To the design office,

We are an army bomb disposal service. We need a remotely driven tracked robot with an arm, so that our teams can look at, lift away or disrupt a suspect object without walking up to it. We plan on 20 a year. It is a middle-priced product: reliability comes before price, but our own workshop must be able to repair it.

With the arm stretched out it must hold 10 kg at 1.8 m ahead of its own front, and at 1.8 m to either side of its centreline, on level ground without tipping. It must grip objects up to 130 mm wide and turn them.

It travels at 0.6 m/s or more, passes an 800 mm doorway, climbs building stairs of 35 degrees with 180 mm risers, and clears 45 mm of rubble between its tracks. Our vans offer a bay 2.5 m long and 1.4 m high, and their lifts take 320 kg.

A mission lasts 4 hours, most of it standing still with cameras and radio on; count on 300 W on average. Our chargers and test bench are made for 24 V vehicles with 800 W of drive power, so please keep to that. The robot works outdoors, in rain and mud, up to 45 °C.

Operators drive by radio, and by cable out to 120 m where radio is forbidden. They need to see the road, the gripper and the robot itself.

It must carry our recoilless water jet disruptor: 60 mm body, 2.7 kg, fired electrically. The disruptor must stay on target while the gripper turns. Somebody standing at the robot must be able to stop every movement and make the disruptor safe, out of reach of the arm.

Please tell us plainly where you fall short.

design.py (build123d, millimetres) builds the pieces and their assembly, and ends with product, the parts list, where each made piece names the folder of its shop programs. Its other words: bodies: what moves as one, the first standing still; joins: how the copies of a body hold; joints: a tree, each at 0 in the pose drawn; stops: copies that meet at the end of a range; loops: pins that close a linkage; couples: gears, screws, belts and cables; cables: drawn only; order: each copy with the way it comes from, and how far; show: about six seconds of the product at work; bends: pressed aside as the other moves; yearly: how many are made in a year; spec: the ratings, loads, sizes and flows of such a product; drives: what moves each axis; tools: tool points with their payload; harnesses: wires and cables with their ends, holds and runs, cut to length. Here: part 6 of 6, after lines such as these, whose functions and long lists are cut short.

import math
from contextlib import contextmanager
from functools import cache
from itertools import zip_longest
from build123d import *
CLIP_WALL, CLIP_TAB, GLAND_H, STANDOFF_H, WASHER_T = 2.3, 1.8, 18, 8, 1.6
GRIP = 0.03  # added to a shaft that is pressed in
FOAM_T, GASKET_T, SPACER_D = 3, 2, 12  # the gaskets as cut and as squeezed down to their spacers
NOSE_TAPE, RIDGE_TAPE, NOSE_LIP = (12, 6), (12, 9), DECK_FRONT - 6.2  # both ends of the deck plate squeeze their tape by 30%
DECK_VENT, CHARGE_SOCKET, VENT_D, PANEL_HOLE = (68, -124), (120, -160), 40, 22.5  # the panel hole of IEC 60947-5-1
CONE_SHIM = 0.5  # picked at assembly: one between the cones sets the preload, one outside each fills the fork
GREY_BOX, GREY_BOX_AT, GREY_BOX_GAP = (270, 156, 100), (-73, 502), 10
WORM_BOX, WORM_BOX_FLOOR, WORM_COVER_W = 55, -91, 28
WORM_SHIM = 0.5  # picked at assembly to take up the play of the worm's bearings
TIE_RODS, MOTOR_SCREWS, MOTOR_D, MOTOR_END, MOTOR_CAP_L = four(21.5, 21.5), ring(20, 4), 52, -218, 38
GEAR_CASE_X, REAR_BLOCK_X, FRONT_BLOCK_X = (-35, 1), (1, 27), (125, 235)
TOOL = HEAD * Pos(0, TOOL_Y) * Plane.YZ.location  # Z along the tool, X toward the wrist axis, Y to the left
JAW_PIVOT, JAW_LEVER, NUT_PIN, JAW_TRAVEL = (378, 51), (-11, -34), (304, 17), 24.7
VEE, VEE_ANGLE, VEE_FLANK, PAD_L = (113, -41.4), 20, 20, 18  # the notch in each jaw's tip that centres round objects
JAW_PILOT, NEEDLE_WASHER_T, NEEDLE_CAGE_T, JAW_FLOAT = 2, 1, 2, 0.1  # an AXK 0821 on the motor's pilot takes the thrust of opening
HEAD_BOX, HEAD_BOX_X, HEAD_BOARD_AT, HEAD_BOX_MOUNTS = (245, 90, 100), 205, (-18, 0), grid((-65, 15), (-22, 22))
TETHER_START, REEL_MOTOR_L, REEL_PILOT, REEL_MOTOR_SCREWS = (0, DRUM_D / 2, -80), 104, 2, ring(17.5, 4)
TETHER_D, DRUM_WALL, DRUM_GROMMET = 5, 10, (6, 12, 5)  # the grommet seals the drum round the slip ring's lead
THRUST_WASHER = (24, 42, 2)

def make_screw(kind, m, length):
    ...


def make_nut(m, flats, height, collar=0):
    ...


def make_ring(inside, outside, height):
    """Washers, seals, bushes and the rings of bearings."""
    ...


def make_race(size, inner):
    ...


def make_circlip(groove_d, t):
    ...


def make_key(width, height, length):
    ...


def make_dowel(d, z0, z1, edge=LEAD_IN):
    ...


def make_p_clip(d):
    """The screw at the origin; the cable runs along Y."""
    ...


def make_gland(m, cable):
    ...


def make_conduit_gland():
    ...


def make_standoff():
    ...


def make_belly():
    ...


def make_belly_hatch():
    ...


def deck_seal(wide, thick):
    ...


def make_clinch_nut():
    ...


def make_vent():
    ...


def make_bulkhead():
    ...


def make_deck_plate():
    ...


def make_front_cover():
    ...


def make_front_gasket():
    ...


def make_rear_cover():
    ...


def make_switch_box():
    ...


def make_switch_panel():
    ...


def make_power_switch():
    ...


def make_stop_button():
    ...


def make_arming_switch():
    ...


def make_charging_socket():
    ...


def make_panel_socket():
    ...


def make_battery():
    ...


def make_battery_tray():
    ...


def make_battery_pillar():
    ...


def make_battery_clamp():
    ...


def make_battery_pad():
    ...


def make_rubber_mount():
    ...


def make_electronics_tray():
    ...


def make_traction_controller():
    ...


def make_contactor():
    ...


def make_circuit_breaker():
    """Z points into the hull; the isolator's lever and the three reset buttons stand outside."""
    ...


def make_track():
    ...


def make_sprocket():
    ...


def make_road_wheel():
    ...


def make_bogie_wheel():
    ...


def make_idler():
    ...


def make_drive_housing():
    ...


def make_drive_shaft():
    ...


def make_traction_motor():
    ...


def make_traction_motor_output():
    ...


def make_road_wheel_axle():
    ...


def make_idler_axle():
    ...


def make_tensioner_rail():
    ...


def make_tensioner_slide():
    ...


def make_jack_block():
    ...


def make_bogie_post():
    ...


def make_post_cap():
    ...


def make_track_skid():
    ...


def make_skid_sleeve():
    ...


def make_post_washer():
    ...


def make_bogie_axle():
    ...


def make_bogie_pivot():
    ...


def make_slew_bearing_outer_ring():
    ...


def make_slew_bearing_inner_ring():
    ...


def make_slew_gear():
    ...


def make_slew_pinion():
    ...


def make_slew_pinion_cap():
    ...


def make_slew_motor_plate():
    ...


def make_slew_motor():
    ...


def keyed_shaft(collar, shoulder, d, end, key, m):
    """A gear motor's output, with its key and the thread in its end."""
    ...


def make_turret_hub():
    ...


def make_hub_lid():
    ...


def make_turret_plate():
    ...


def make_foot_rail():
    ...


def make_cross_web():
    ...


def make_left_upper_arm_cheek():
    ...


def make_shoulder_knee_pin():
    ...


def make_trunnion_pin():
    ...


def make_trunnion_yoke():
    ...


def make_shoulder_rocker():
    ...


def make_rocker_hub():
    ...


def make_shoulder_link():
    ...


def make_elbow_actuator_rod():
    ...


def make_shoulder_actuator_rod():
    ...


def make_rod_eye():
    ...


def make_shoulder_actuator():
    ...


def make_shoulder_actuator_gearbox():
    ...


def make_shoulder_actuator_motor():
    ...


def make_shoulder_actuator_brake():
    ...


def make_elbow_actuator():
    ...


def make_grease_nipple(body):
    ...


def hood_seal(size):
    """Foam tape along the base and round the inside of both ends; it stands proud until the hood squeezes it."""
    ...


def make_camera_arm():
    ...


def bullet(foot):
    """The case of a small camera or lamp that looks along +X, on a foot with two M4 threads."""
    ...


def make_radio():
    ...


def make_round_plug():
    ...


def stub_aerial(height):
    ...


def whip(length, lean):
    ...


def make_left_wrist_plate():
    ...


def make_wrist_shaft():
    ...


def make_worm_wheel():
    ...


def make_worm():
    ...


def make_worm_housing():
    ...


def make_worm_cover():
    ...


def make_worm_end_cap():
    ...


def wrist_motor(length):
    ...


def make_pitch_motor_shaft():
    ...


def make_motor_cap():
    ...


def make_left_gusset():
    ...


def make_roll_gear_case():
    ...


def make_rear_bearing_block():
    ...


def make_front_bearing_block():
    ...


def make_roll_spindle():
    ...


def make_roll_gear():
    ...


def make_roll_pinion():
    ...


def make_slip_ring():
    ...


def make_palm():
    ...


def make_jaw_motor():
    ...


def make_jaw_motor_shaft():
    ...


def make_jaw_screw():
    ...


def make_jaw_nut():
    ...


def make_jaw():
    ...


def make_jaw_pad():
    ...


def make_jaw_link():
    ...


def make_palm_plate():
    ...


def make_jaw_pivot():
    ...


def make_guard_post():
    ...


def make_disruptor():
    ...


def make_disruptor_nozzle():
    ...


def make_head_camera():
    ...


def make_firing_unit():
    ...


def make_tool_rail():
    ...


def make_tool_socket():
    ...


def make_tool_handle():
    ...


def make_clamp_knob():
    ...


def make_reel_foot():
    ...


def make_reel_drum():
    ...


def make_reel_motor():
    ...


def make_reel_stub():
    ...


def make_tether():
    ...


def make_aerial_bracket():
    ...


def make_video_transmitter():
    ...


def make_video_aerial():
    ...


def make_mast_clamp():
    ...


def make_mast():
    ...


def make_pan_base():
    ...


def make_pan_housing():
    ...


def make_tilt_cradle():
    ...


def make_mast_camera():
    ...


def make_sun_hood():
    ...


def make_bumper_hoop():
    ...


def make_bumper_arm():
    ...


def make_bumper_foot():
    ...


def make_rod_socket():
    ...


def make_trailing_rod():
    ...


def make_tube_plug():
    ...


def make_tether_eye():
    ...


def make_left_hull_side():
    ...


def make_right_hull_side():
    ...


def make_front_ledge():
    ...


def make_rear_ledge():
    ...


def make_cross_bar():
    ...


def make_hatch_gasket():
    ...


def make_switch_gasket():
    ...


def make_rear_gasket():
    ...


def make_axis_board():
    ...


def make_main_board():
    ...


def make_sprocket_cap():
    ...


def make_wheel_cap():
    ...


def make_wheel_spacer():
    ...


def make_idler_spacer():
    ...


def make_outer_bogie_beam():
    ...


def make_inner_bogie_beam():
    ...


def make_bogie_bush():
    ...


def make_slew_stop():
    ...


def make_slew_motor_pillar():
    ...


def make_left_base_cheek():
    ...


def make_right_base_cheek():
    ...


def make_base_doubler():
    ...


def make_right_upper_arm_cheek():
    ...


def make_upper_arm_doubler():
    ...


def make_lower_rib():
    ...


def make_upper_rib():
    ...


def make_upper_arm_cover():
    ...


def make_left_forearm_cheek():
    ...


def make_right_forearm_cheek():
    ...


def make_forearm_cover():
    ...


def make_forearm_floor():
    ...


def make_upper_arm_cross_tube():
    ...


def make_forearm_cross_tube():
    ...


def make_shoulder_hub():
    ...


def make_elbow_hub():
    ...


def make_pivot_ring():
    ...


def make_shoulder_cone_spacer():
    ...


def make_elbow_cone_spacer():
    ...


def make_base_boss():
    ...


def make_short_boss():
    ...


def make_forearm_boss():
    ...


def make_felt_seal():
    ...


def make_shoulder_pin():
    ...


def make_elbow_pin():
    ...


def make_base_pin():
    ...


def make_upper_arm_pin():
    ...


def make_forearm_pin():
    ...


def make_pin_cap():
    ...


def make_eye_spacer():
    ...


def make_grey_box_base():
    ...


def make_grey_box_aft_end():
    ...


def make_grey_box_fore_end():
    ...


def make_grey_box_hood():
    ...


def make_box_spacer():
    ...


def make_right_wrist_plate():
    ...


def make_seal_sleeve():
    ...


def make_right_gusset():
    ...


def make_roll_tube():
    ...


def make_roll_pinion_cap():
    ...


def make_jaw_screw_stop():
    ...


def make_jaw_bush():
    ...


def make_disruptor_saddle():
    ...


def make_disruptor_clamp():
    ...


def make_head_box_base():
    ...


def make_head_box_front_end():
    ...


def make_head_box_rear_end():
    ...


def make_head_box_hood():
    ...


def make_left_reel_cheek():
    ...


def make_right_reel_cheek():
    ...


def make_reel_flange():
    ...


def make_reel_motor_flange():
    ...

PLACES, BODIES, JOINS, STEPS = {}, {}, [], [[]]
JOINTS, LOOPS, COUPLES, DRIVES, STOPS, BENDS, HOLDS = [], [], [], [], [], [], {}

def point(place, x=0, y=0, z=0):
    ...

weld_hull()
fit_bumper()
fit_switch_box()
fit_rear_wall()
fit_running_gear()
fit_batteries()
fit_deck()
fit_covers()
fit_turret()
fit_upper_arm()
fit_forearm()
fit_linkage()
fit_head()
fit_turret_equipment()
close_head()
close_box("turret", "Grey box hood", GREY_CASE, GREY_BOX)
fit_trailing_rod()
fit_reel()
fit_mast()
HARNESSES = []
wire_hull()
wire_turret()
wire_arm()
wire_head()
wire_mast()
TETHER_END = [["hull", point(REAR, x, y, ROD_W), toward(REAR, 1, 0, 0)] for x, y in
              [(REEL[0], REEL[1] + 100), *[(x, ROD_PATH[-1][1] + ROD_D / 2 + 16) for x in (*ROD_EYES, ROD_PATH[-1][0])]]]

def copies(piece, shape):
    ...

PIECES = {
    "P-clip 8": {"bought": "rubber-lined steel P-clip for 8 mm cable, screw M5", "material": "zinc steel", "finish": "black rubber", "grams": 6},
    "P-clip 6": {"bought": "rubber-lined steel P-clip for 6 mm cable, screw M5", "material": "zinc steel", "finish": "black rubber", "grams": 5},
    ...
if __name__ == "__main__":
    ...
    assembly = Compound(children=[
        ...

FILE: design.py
        *copies("Cable gland M16", make_gland(16, 8)),  # Cable gland M16
        *copies("Cable gland M12", make_gland(12, 6)),  # Cable gland M12
        *copies("Conduit gland M25", make_conduit_gland()),  # Conduit gland M25
        *copies("Nut M5", make_nut(5, 8, 4.7)),  # Nut M5
        *copies("Nut M6", make_nut(6, 10, 5.2)),  # Nut M6
        *copies("Nut M10", make_nut(10, 16, 8.4)),  # Nut M10
        *copies("Nut M12", make_nut(12, 18, 10.8, 3.6)),  # Nut M12
        *copies("Washer M6", make_ring(6.4, 12, WASHER_T)),  # Washer M6
        *copies("Standoff", make_standoff()),  # Standoff
        *copies("Shim 20", make_ring(20, 28, 1)),  # Shim 20
        *copies("Belly", make_belly()),  # Belly
        *copies("Left hull side", make_left_hull_side()),  # Left hull side
        *copies("Right hull side", make_right_hull_side()),  # Right hull side
        *copies("Bulkhead", make_bulkhead()),  # Bulkhead
        *copies("Front ledge", make_front_ledge()),  # Front ledge
        *copies("Rear ledge", make_rear_ledge()),  # Rear ledge
        *copies("Cross bar", make_cross_bar()),  # Cross bar
        *copies("Deck plate", make_deck_plate()),  # Deck plate
        *copies("Front cover", make_front_cover()),  # Front cover
        *copies("Rear cover", make_rear_cover()),  # Rear cover
        *copies("Belly hatch", make_belly_hatch()),  # Belly hatch
        *copies("Hatch gasket", make_hatch_gasket()),  # Hatch gasket
        *copies("Switch gasket", make_switch_gasket()),  # Switch gasket
        *copies("Front gasket", make_front_gasket()),  # Front gasket
        *copies("Rear gasket", make_rear_gasket()),  # Rear gasket
        *copies("Nose seal", deck_seal(*NOSE_TAPE)),  # Nose seal
        *copies("Ridge seal", deck_seal(*RIDGE_TAPE)),  # Ridge seal
        *copies("Spacer ring", make_ring(6.4, SPACER_D, GASKET_T)),  # Spacer ring
        *copies("Clinch nut M6", make_clinch_nut()),  # Clinch nut M6
        *copies("Vent", make_vent()),  # Vent
        *copies("Switch box", make_switch_box()),  # Switch box
        *copies("Switch panel", make_switch_panel()),  # Switch panel
        *copies("Power switch", make_power_switch()),  # Power switch
        *copies("Stop button", make_stop_button()),  # Stop button
        *copies("Arming switch", make_arming_switch()),  # Arming switch
        *copies("Charging socket", make_charging_socket()),  # Charging socket
        *copies("Panel socket", make_panel_socket()),  # Panel socket
        *copies("Panel nut M12", make_nut(12, 15, 2.5)),  # Panel nut M12
        *copies("Panel nut M22", make_nut(22, 26, 3)),  # Panel nut M22
        *copies("Panel nut M40", make_nut(VENT_D, 46, 5)),  # Panel nut M40
        *copies("Battery", make_battery()),  # Battery
        *copies("Battery tray", make_battery_tray()),  # Battery tray
        *copies("Battery pillar", make_battery_pillar()),  # Battery pillar
        *copies("Battery clamp", make_battery_clamp()),  # Battery clamp
        *copies("Battery pad", make_battery_pad()),  # Battery pad
        *copies("Rubber mount", make_rubber_mount()),  # Rubber mount
        *copies("Electronics tray", make_electronics_tray()),  # Electronics tray
        *copies("Traction controller", make_traction_controller()),  # Traction controller
        *copies("Contactor", make_contactor()),  # Contactor
        *copies("Circuit breaker", make_circuit_breaker()),  # Circuit breaker
        *copies("Axis board", make_axis_board()),  # Axis board
        *copies("Main board", make_main_board()),  # Main board
        *copies("Track", make_track()),  # Track
        *copies("Sprocket", make_sprocket()),  # Sprocket
        *copies("Road wheel", make_road_wheel()),  # Road wheel
        *copies("Bogie wheel", make_bogie_wheel()),  # Bogie wheel
        *copies("Tolerance ring", make_ring(47 - GRIP, 49, 14)),  # Tolerance ring
        *copies("Idler", make_idler()),  # Idler
        *copies("Drive housing", make_drive_housing()),  # Drive housing
        *copies("Drive shaft", make_drive_shaft()),  # Drive shaft
        *copies("Traction motor", make_traction_motor()),  # Traction motor
        *copies("Traction motor output", make_traction_motor_output()),  # Traction motor output
        *copies("Shaft seal", make_ring(40, 62, 7)),  # Shaft seal
        *copies("Circlip 30", make_circlip(28.6, 1.5)),  # Circlip 30
        *copies("Key 8x7x50", make_key(8, 7, 50)),  # Key 8x7x50
        *copies("Sprocket cap", make_sprocket_cap()),  # Sprocket cap
        *copies("Wheel cap", make_wheel_cap()),  # Wheel cap
        *copies("Wheel spacer", make_wheel_spacer()),  # Wheel spacer
        *copies("Idler spacer", make_idler_spacer()),  # Idler spacer
        *copies("Road wheel axle", make_road_wheel_axle()),  # Road wheel axle
        *copies("Idler axle", make_idler_axle()),  # Idler axle
        *copies("Tensioner rail", make_tensioner_rail()),  # Tensioner rail
        *copies("Tensioner slide", make_tensioner_slide()),  # Tensioner slide
        *copies("Jack block", make_jack_block()),  # Jack block
        *copies("Bogie post", make_bogie_post()),  # Bogie post
        *copies("Post cap", make_post_cap()),  # Post cap
        *copies("Track skid", make_track_skid()),  # Track skid
        *copies("Skid sleeve", make_skid_sleeve()),  # Skid sleeve
        *copies("Post washer", make_post_washer()),  # Post washer
        *copies("Outer bogie beam", make_outer_bogie_beam()),  # Outer bogie beam
        *copies("Inner bogie beam", make_inner_bogie_beam()),  # Inner bogie beam
        *copies("Bogie axle", make_bogie_axle()),  # Bogie axle
        *copies("Bogie pivot", make_bogie_pivot()),  # Bogie pivot
        *copies("Bogie bush", make_bogie_bush()),  # Bogie bush
        *copies("Large washer M10", make_ring(10.5, 30, 2.5)),  # Large washer M10
        *copies("Slew bearing outer ring", make_slew_bearing_outer_ring()),  # Slew bearing outer ring
        *copies("Slew bearing inner ring", make_slew_bearing_inner_ring()),  # Slew bearing inner ring
        *copies("Slew gear", make_slew_gear()),  # Slew gear
        *copies("Slew pinion", make_slew_pinion()),  # Slew pinion
        *copies("Slew stop", make_slew_stop()),  # Slew stop
        *copies("Slew pinion cap", make_slew_pinion_cap()),  # Slew pinion cap
        *copies("Slew motor plate", make_slew_motor_plate()),  # Slew motor plate
        *copies("Slew motor pillar", make_slew_motor_pillar()),  # Slew motor pillar
        *copies("Slew motor", make_slew_motor()),  # Slew motor
        *copies("Slew motor shaft", keyed_shaft(25, 16, 19, 42.5, 6, 6)),  # Slew motor shaft
        *copies("Turret hub", make_turret_hub()),  # Turret hub
        *copies("Hub lid", make_hub_lid()),  # Hub lid
        *copies("Turret plate", make_turret_plate()),  # Turret plate
        *copies("Foot rail", make_foot_rail()),  # Foot rail
        *copies("Cross web", make_cross_web()),  # Cross web
        *copies("Left base cheek", make_left_base_cheek()),  # Left base cheek
        *copies("Right base cheek", make_right_base_cheek()),  # Right base cheek
        *copies("Base doubler", make_base_doubler()),  # Base doubler
        *copies("Left upper arm cheek", make_left_upper_arm_cheek()),  # Left upper arm cheek
        *copies("Right upper arm cheek", make_right_upper_arm_cheek()),  # Right upper arm cheek
        *copies("Upper arm doubler", make_upper_arm_doubler()),  # Upper arm doubler
        *copies("Lower rib", make_lower_rib()),  # Lower rib
        *copies("Upper rib", make_upper_rib()),  # Upper rib
        *copies("Upper arm cover", make_upper_arm_cover()),  # Upper arm cover
        *copies("Left forearm cheek", make_left_forearm_cheek()),  # Left forearm cheek
        *copies("Right forearm cheek", make_right_forearm_cheek()),  # Right forearm cheek
        *copies("Forearm cover", make_forearm_cover()),  # Forearm cover
        *copies("Forearm floor", make_forearm_floor()),  # Forearm floor
        *copies("Upper arm cross tube", make_upper_arm_cross_tube()),  # Upper arm cross tube
        *copies("Forearm cross tube", make_forearm_cross_tube()),  # Forearm cross tube
        *copies("Shoulder hub", make_shoulder_hub()),  # Shoulder hub
        *copies("Elbow hub", make_elbow_hub()),  # Elbow hub
        *copies("Pivot ring", make_pivot_ring()),  # Pivot ring
        *copies("Shoulder cone spacer", make_shoulder_cone_spacer()),  # Shoulder cone spacer
        *copies("Elbow cone spacer", make_elbow_cone_spacer()),  # Elbow cone spacer
        *copies("Shim 25", make_ring(25, 32, CONE_SHIM)),  # Shim 25
        *copies("Base boss", make_base_boss()),  # Base boss
        *copies("Short boss", make_short_boss()),  # Short boss
        *copies("Forearm boss", make_forearm_boss()),  # Forearm boss
        *copies("Felt seal", make_felt_seal()),  # Felt seal
        *copies("Shoulder pin", make_shoulder_pin()),  # Shoulder pin
        *copies("Elbow pin", make_elbow_pin()),  # Elbow pin
        *copies("Base pin", make_base_pin()),  # Base pin
        *copies("Upper arm pin", make_upper_arm_pin()),  # Upper arm pin
        *copies("Forearm pin", make_forearm_pin()),  # Forearm pin
        *copies("Shoulder knee pin", make_shoulder_knee_pin()),  # Shoulder knee pin
        *copies("Pin cap", make_pin_cap()),  # Pin cap
        *copies("Trunnion pin", make_trunnion_pin()),  # Trunnion pin
        *copies("Trunnion yoke", make_trunnion_yoke()),  # Trunnion yoke
        *copies("Shoulder rocker", make_shoulder_rocker()),  # Shoulder rocker
        *copies("Rocker hub", make_rocker_hub()),  # Rocker hub
        *copies("Shoulder link", make_shoulder_link()),  # Shoulder link
        *copies("Eye spacer", make_eye_spacer()),  # Eye spacer
        *copies("Bush 20x10", make_ring(20, 23, 10)),  # Bush 20x10
        *copies("Bush 20x25", make_ring(20, 23, 25)),  # Bush 20x25
        *copies("Circlip 20", make_circlip(19, 1.2)),  # Circlip 20
        *copies("Grease nipple", make_grease_nipple(3)),  # Grease nipple
        *copies("Long grease nipple", make_grease_nipple(20)),  # Long grease nipple
        *copies("Shoulder actuator", make_shoulder_actuator()),  # Shoulder actuator
        *copies("Shoulder actuator gearbox", make_shoulder_actuator_gearbox()),  # Shoulder actuator gearbox
        *copies("Shoulder actuator motor", make_shoulder_actuator_motor()),  # Shoulder actuator motor
        *copies("Shoulder actuator brake", make_shoulder_actuator_brake()),  # Shoulder actuator brake
        *copies("Shoulder actuator rod", make_shoulder_actuator_rod()),  # Shoulder actuator rod
        *copies("Rod eye", make_rod_eye()),  # Rod eye
        *copies("Elbow actuator", make_elbow_actuator()),  # Elbow actuator
        *copies("Elbow actuator rod", make_elbow_actuator_rod()),  # Elbow actuator rod
        *copies("Grey box base", make_grey_box_base()),  # Grey box base
        *copies("Grey box aft end", make_grey_box_aft_end()),  # Grey box aft end
        *copies("Grey box fore end", make_grey_box_fore_end()),  # Grey box fore end
        *copies("Grey box hood", make_grey_box_hood()),  # Grey box hood
        *copies("Grey box seal", hood_seal(GREY_BOX)),  # Grey box seal
        *copies("Box spacer", make_box_spacer()),  # Box spacer
        *copies("Camera arm", make_camera_arm()),  # Camera arm
        *copies("Drive camera", bullet(37)),  # Drive camera
        *copies("Lens glass", make_dowel(65.6, 0, 3, 0.4)),  # Lens glass
        *copies("Radio", make_radio()),  # Radio
        *copies("Round plug", make_round_plug()),  # Round plug
        *copies("Short stub aerial", stub_aerial(100)),  # Short stub aerial
        *copies("Long stub aerial", stub_aerial(138)),  # Long stub aerial
        *copies("Whip aerial", whip(560, 4)),  # Whip aerial
        *copies("Short aerial", whip(162, 1)),  # Short aerial
        *copies("Left wrist plate", make_left_wrist_plate()),  # Left wrist plate
        *copies("Right wrist plate", make_right_wrist_plate()),  # Right wrist plate
        *copies("Wrist shaft", make_wrist_shaft()),  # Wrist shaft
        *copies("Worm wheel", make_worm_wheel()),  # Worm wheel
        *copies("Worm", make_worm()),  # Worm
        *copies("Worm housing", make_worm_housing()),  # Worm housing
        *copies("Worm cover", make_worm_cover()),  # Worm cover
        *copies("Seal sleeve", make_seal_sleeve()),  # Seal sleeve
        *copies("Wrist seal", make_ring(35, 42, 4)),  # Wrist seal
        *copies("Worm end cap", make_worm_end_cap()),  # Worm end cap
        *copies("Motor cap", make_motor_cap()),  # Motor cap
        *copies("Left gusset", make_left_gusset()),  # Left gusset
        *copies("Right gusset", make_right_gusset()),  # Right gusset
        *copies("Key 8x7x40", make_key(8, 7, 40)),  # Key 8x7x40
        *copies("Key 6x6x14", make_key(6, 6, 14)),  # Key 6x6x14
        *copies("Shim 30", make_ring(30, 35, 1)),  # Shim 30
        *copies("Shim 35", make_ring(35, 41.8, WORM_SHIM)),  # Shim 35
        *copies("Circlip 25", make_circlip(23.9, 1.2)),  # Circlip 25
        *copies("Pitch motor", wrist_motor(-WORM_BOX - MOTOR_END)),  # Pitch motor
        *copies("Pitch motor shaft", make_pitch_motor_shaft()),  # Pitch motor shaft
        *copies("Roll motor", wrist_motor(GEAR_CASE_X[0] - MOTOR_END)),  # Roll motor
        *copies("Roll motor shaft", keyed_shaft(15, 16, 12, 33.5, 4, 4)),  # Roll motor shaft
        *copies("Tie rod M5x208", make_dowel(5, -208, 0)),  # Tie rod M5x208
        *copies("Tie rod M5x225", make_dowel(5, -225, 0)),  # Tie rod M5x225
        *copies("Guard rod", make_dowel(6, -192, 0)),  # Guard rod
        *copies("Roll gear case", make_roll_gear_case()),  # Roll gear case
        *copies("Rear bearing block", make_rear_bearing_block()),  # Rear bearing block
        *copies("Front bearing block", make_front_bearing_block()),  # Front bearing block
        *copies("Roll tube", make_roll_tube()),  # Roll tube
        *copies("Roll spindle", make_roll_spindle()),  # Roll spindle
        *copies("Roll gear", make_roll_gear()),  # Roll gear
        *copies("Roll pinion", make_roll_pinion()),  # Roll pinion
        *copies("Roll pinion cap", make_roll_pinion_cap()),  # Roll pinion cap
        *copies("Slip ring", make_slip_ring()),  # Slip ring
        *copies("Slip ring rotor", make_dowel(11.9, -24, 19.8)),  # Slip ring rotor
        *copies("Palm", make_palm()),  # Palm
        *copies("Jaw motor", make_jaw_motor()),  # Jaw motor
        *copies("Jaw motor shaft", make_jaw_motor_shaft()),  # Jaw motor shaft
        *copies("Thrust bearing housing washer", make_ring(13, 26, 3)),  # Thrust bearing housing washer
        *copies("Thrust bearing shaft washer", make_ring(12, 25.4, 6)),  # Thrust bearing shaft washer
        *copies("Needle bearing housing washer", make_ring(8.2, 21, NEEDLE_WASHER_T)),  # Needle bearing housing washer
        *copies("Needle bearing shaft washer", make_ring(8, 21, NEEDLE_CAGE_T + NEEDLE_WASHER_T)),  # Needle bearing shaft washer
        *copies("Jaw screw", make_jaw_screw()),  # Jaw screw
        *copies("Jaw screw stop", make_jaw_screw_stop()),  # Jaw screw stop
        *copies("Jaw nut", make_jaw_nut()),  # Jaw nut
        *copies("Jaw", make_jaw()),  # Jaw
        *copies("Jaw pad", make_jaw_pad()),  # Jaw pad
        *copies("Jaw link", make_jaw_link()),  # Jaw link
        *copies("Palm plate", make_palm_plate()),  # Palm plate
        *copies("Jaw pivot", make_jaw_pivot()),  # Jaw pivot
        *copies("Jaw bush", make_jaw_bush()),  # Jaw bush
        *copies("Link pin", make_dowel(6, 0, 28)),  # Link pin
        *copies("Guard post", make_guard_post()),  # Guard post
        *copies("Disruptor saddle", make_disruptor_saddle()),  # Disruptor saddle
        *copies("Disruptor clamp", make_disruptor_clamp()),  # Disruptor clamp
        *copies("Disruptor", make_disruptor()),  # Disruptor
        *copies("Disruptor nozzle", make_disruptor_nozzle()),  # Disruptor nozzle
        *copies("Head box base", make_head_box_base()),  # Head box base
        *copies("Head box front end", make_head_box_front_end()),  # Head box front end
        *copies("Head box rear end", make_head_box_rear_end()),  # Head box rear end
        *copies("Head box hood", make_head_box_hood()),  # Head box hood
        *copies("Head box seal", hood_seal(HEAD_BOX)),  # Head box seal
        *copies("Head camera", make_head_camera()),  # Head camera
        *copies("Firing unit", make_firing_unit()),  # Firing unit
        *copies("Lamp", bullet(39)),  # Lamp
        *copies("Accessory plug", make_round_plug()),  # Accessory plug
        *copies("Tool rail", make_tool_rail()),  # Tool rail
        *copies("Tool socket", make_tool_socket()),  # Tool socket
        *copies("Tool handle", make_tool_handle()),  # Tool handle
        *copies("Clamp knob", make_clamp_knob()),  # Clamp knob
        *copies("Reel foot", make_reel_foot()),  # Reel foot
        *copies("Left reel cheek", make_left_reel_cheek()),  # Left reel cheek
        *copies("Right reel cheek", make_right_reel_cheek()),  # Right reel cheek
        *copies("Reel drum", make_reel_drum()),  # Reel drum
        *copies("Reel flange", make_reel_flange()),  # Reel flange
        *copies("Reel motor flange", make_reel_motor_flange()),  # Reel motor flange
        *copies("Reel stub", make_reel_stub()),  # Reel stub
        *copies("Reel thrust washer", make_ring(*THRUST_WASHER)),  # Reel thrust washer
        *copies("Reel motor", make_reel_motor()),  # Reel motor
        *copies("Reel motor shaft", keyed_shaft(14, REEL_PILOT, 12, 26, 4, 4)),  # Reel motor shaft
        *copies("Tether", make_tether()),  # Tether
        *copies("Aerial bracket", make_aerial_bracket()),  # Aerial bracket
        *copies("Video transmitter", make_video_transmitter()),  # Video transmitter
        *copies("Video aerial", make_video_aerial()),  # Video aerial
        *copies("Mast clamp", make_mast_clamp()),  # Mast clamp
        *copies("Mast", make_mast()),  # Mast
        *copies("Pan base", make_pan_base()),  # Pan base
        *copies("Pan housing", make_pan_housing()),  # Pan housing
        *copies("Tilt cradle", make_tilt_cradle()),  # Tilt cradle
        *copies("Mast camera", make_mast_camera()),  # Mast camera
        *copies("Sun hood", make_sun_hood()),  # Sun hood
        *copies("Bumper hoop", make_bumper_hoop()),  # Bumper hoop
        *copies("Bumper arm", make_bumper_arm()),  # Bumper arm
        *copies("Bumper foot", make_bumper_foot()),  # Bumper foot
        *copies("Rod socket", make_rod_socket()),  # Rod socket
        *copies("Trailing rod", make_trailing_rod()),  # Trailing rod
        *copies("Tube plug", make_tube_plug()),  # Tube plug
        *copies("Tether eye", make_tether_eye()),  # Tether eye
        *copies("P-clip 5", make_p_clip(TETHER_D)),  # P-clip 5
        *copies("Drum grommet", make_ring(*DRUM_GROMMET)),  # Drum grommet
        *copies("Nut M8", make_nut(8, 13, 6.8, 2.4)),  # Nut M8
        *copies("Bearing 6005 inner ring", make_race("6005", True)),  # Bearing 6005 inner ring
        *copies("Bearing 6005 outer ring", make_race("6005", False)),  # Bearing 6005 outer ring
        *copies("Bearing 6204 inner ring", make_race("6204", True)),  # Bearing 6204 inner ring
        *copies("Bearing 6204 outer ring", make_race("6204", False)),  # Bearing 6204 outer ring
        *copies("Bearing 6206 inner ring", make_race("6206", True)),  # Bearing 6206 inner ring
        *copies("Bearing 6206 outer ring", make_race("6206", False)),  # Bearing 6206 outer ring
        *copies("Bearing 6810 inner ring", make_race("6810", True)),  # Bearing 6810 inner ring
        *copies("Bearing 6810 outer ring", make_race("6810", False)),  # Bearing 6810 outer ring
        *copies("Bearing 6906 inner ring", make_race("6906", True)),  # Bearing 6906 inner ring
        *copies("Bearing 6906 outer ring", make_race("6906", False)),  # Bearing 6906 outer ring
        *copies("Bearing 32004 inner ring", make_race("32004", True)),  # Bearing 32004 inner ring
        *copies("Bearing 32004 outer ring", make_race("32004", False)),  # Bearing 32004 outer ring
        *copies("Bearing 32005 inner ring", make_race("32005", True)),  # Bearing 32005 inner ring
        *copies("Bearing 32005 outer ring", make_race("32005", False)),  # Bearing 32005 outer ring
        *copies("Button screw M3x6, thread lock", make_screw("ISO7380", 3, 6)),  # Button screw M3x6, thread lock
        *copies("Button screw M4x8, thread lock", make_screw("ISO7380", 4, 8)),  # Button screw M4x8, thread lock
        *copies("Button screw M4x10, thread lock", make_screw("ISO7380", 4, 10)),  # Button screw M4x10, thread lock
        *copies("Button screw M4x12, thread lock", make_screw("ISO7380", 4, 12)),  # Button screw M4x12, thread lock
        *copies("Button screw M4x16, thread lock", make_screw("ISO7380", 4, 16)),  # Button screw M4x16, thread lock
        *copies("Button screw M5x8, thread lock", make_screw("ISO7380", 5, 8)),  # Button screw M5x8, thread lock
        *copies("Button screw M5x10, thread lock", make_screw("ISO7380", 5, 10)),  # Button screw M5x10, thread lock
        *copies("Button screw M5x12, thread lock", make_screw("ISO7380", 5, 12)),  # Button screw M5x12, thread lock
        *copies("Button screw M5x16, thread lock", make_screw("ISO7380", 5, 16)),  # Button screw M5x16, thread lock
        *copies("Button screw M6x12, thread lock", make_screw("ISO7380", 6, 12)),  # Button screw M6x12, thread lock
        *copies("Button screw M6x16, thread lock", make_screw("ISO7380", 6, 16)),  # Button screw M6x16, thread lock
        *copies("Button screw M8x16, thread lock", make_screw("ISO7380", 8, 16)),  # Button screw M8x16, thread lock
        *copies("Button screw M8x20, thread lock", make_screw("ISO7380", 8, 20)),  # Button screw M8x20, thread lock
        *copies("Button screw M10x25, thread lock", make_screw("ISO7380", 10, 25)),  # Button screw M10x25, thread lock
        *copies("Cap screw M4x16, thread lock", make_screw("ISO4762", 4, 16)),  # Cap screw M4x16, thread lock
        *copies("Cap screw M4x40, thread lock", make_screw("ISO4762", 4, 40)),  # Cap screw M4x40, thread lock
        *copies("Cap screw M5x45, thread lock", make_screw("ISO4762", 5, 45)),  # Cap screw M5x45, thread lock
        *copies("Cap screw M6x20, thread lock", make_screw("ISO4762", 6, 20)),  # Cap screw M6x20, thread lock
        *copies("Cap screw M6x25, thread lock", make_screw("ISO4762", 6, 25)),  # Cap screw M6x25, thread lock
        *copies("Cap screw M6x30, thread lock", make_screw("ISO4762", 6, 30)),  # Cap screw M6x30, thread lock
        *copies("Cap screw M6x35, thread lock", make_screw("ISO4762", 6, 35)),  # Cap screw M6x35, thread lock
        *copies("Cap screw M6x40, thread lock", make_screw("ISO4762", 6, 40)),  # Cap screw M6x40, thread lock
        *copies("Cap screw M6x80, thread lock", make_screw("ISO4762", 6, 80)),  # Cap screw M6x80, thread lock
        *copies("Cap screw M8x20, thread lock", make_screw("ISO4762", 8, 20)),  # Cap screw M8x20, thread lock
        *copies("Cap screw M8x25, thread lock", make_screw("ISO4762", 8, 25)),  # Cap screw M8x25, thread lock
        *copies("Cap screw M8x30, thread lock", make_screw("ISO4762", 8, 30)),  # Cap screw M8x30, thread lock
        *copies("Cap screw M8x40, thread lock", make_screw("ISO4762", 8, 40)),  # Cap screw M8x40, thread lock
        *copies("Cap screw M8x50, thread lock", make_screw("ISO4762", 8, 50)),  # Cap screw M8x50, thread lock
        *copies("Cap screw M8x60, thread lock", make_screw("ISO4762", 8, 60)),  # Cap screw M8x60, thread lock
        *copies("Cap screw M8x80, thread lock", make_screw("ISO4762", 8, 80)),  # Cap screw M8x80, thread lock
        *copies("Countersunk screw M4x12, thread lock", make_screw("ISO10642", 4, 12)),  # Countersunk screw M4x12, thread lock
        *copies("Countersunk screw M4x16, thread lock", make_screw("ISO10642", 4, 16)),  # Countersunk screw M4x16, thread lock
        *copies("Countersunk screw M5x16, thread lock", make_screw("ISO10642", 5, 16)),  # Countersunk screw M5x16, thread lock
        *copies("Countersunk screw M6x16, thread lock", make_screw("ISO10642", 6, 16)),  # Countersunk screw M6x16, thread lock
        *copies("Countersunk screw M6x20, thread lock", make_screw("ISO10642", 6, 20)),  # Countersunk screw M6x20, thread lock
        *copies("Countersunk screw M6x25, thread lock", make_screw("ISO10642", 6, 25)),  # Countersunk screw M6x25, thread lock
        *copies("Countersunk screw M8x20, thread lock", make_screw("ISO10642", 8, 20)),  # Countersunk screw M8x20, thread lock
        *copies("Countersunk screw M10x25, thread lock", make_screw("ISO10642", 10, 25)),  # Countersunk screw M10x25, thread lock
        *copies("Hexagon bolt M10x80", make_screw("ISO4017", 10, 80)),  # Hexagon bolt M10x80
        *copies("Hexagon bolt M12x140", make_screw("ISO4017", 12, 140)),  # Hexagon bolt M12x140
        *copies("Set screw M5x8, thread lock", make_screw("ISO4026", 5, 8)),  # Set screw M5x8, thread lock
    ])

product = {
    "name": "Tracked bomb disposal robot",
    "yearly": 20,
    "pieces": PIECES,
    "bodies": BODIES,
    "joins": JOINS,  # bought bushes, shaft seals, grommets, keys and dowels are drawn without the oversize that gives their press
    "joints": JOINTS,  # each range is the joint's own; the controller keeps the head off the hull and the mast camera off the reel
    "loops": LOOPS,
    "couples": COUPLES,
    "stops": STOPS,
    "bends": BENDS,
    "drives": DRIVES,  # shoulder and elbow give their least torque and their mean speed
    # From the joints' sensors and its tilt sensor the main board works out the centre of mass with this load, and stops any move that would leave under
    # 9 degrees to tipping: on level ground the full reach of 2520 mm holds to 55 degrees of slew, and 2050 mm at 90, where full reach would leave only 2 degrees.
    # With the arm out the tracks run at 0.2 m/s, from which the brakes cannot tip the robot.
    "tools": [{"on": "Jaw-1", "at": point(TOOL, z=JAW_PIVOT[0] + VEE[0]), "payload_kg": 10}],
    "order": STEPS[0],
    "harnesses": HARNESSES,
    "cables": [{"d": 5, "finish": "black plastic", "through": TETHER_END}],  # the tether runs on to the control box
    "show": [
        {"move": {"left track": 240, "right track": 240, "reel": -190, "camera pan": 40}, "seconds": 1.2},
        {"move": {"shoulder": 60, "elbow": 70, "wrist pitch": -45, "gripper": JAW_TRAVEL, "camera pan": 0, "camera tilt": -10}, "seconds": 1.5},
        {"move": {"shoulder": 88, "elbow": 82, "wrist pitch": -65, "wrist roll": 90}, "seconds": 1},
        {"move": {"gripper": 6}, "seconds": 0.6},
        {"move": {"shoulder": 35, "elbow": 55, "wrist pitch": -30, "wrist roll": 180, "slew": 45, "camera pan": 35, "camera tilt": 15}, "seconds": 1.7},
    ],
    # The watts are those of both track motors. A mission, mostly spent standing, draws 300 W on average: 1200 Wh in 4 hours, of the 1400 Wh that the batteries give at that rate.
    "spec": {"grams": 250000, "volts": 24, "watts": 800, "run_hours": 4, "use": "vehicle, outdoor"},
}
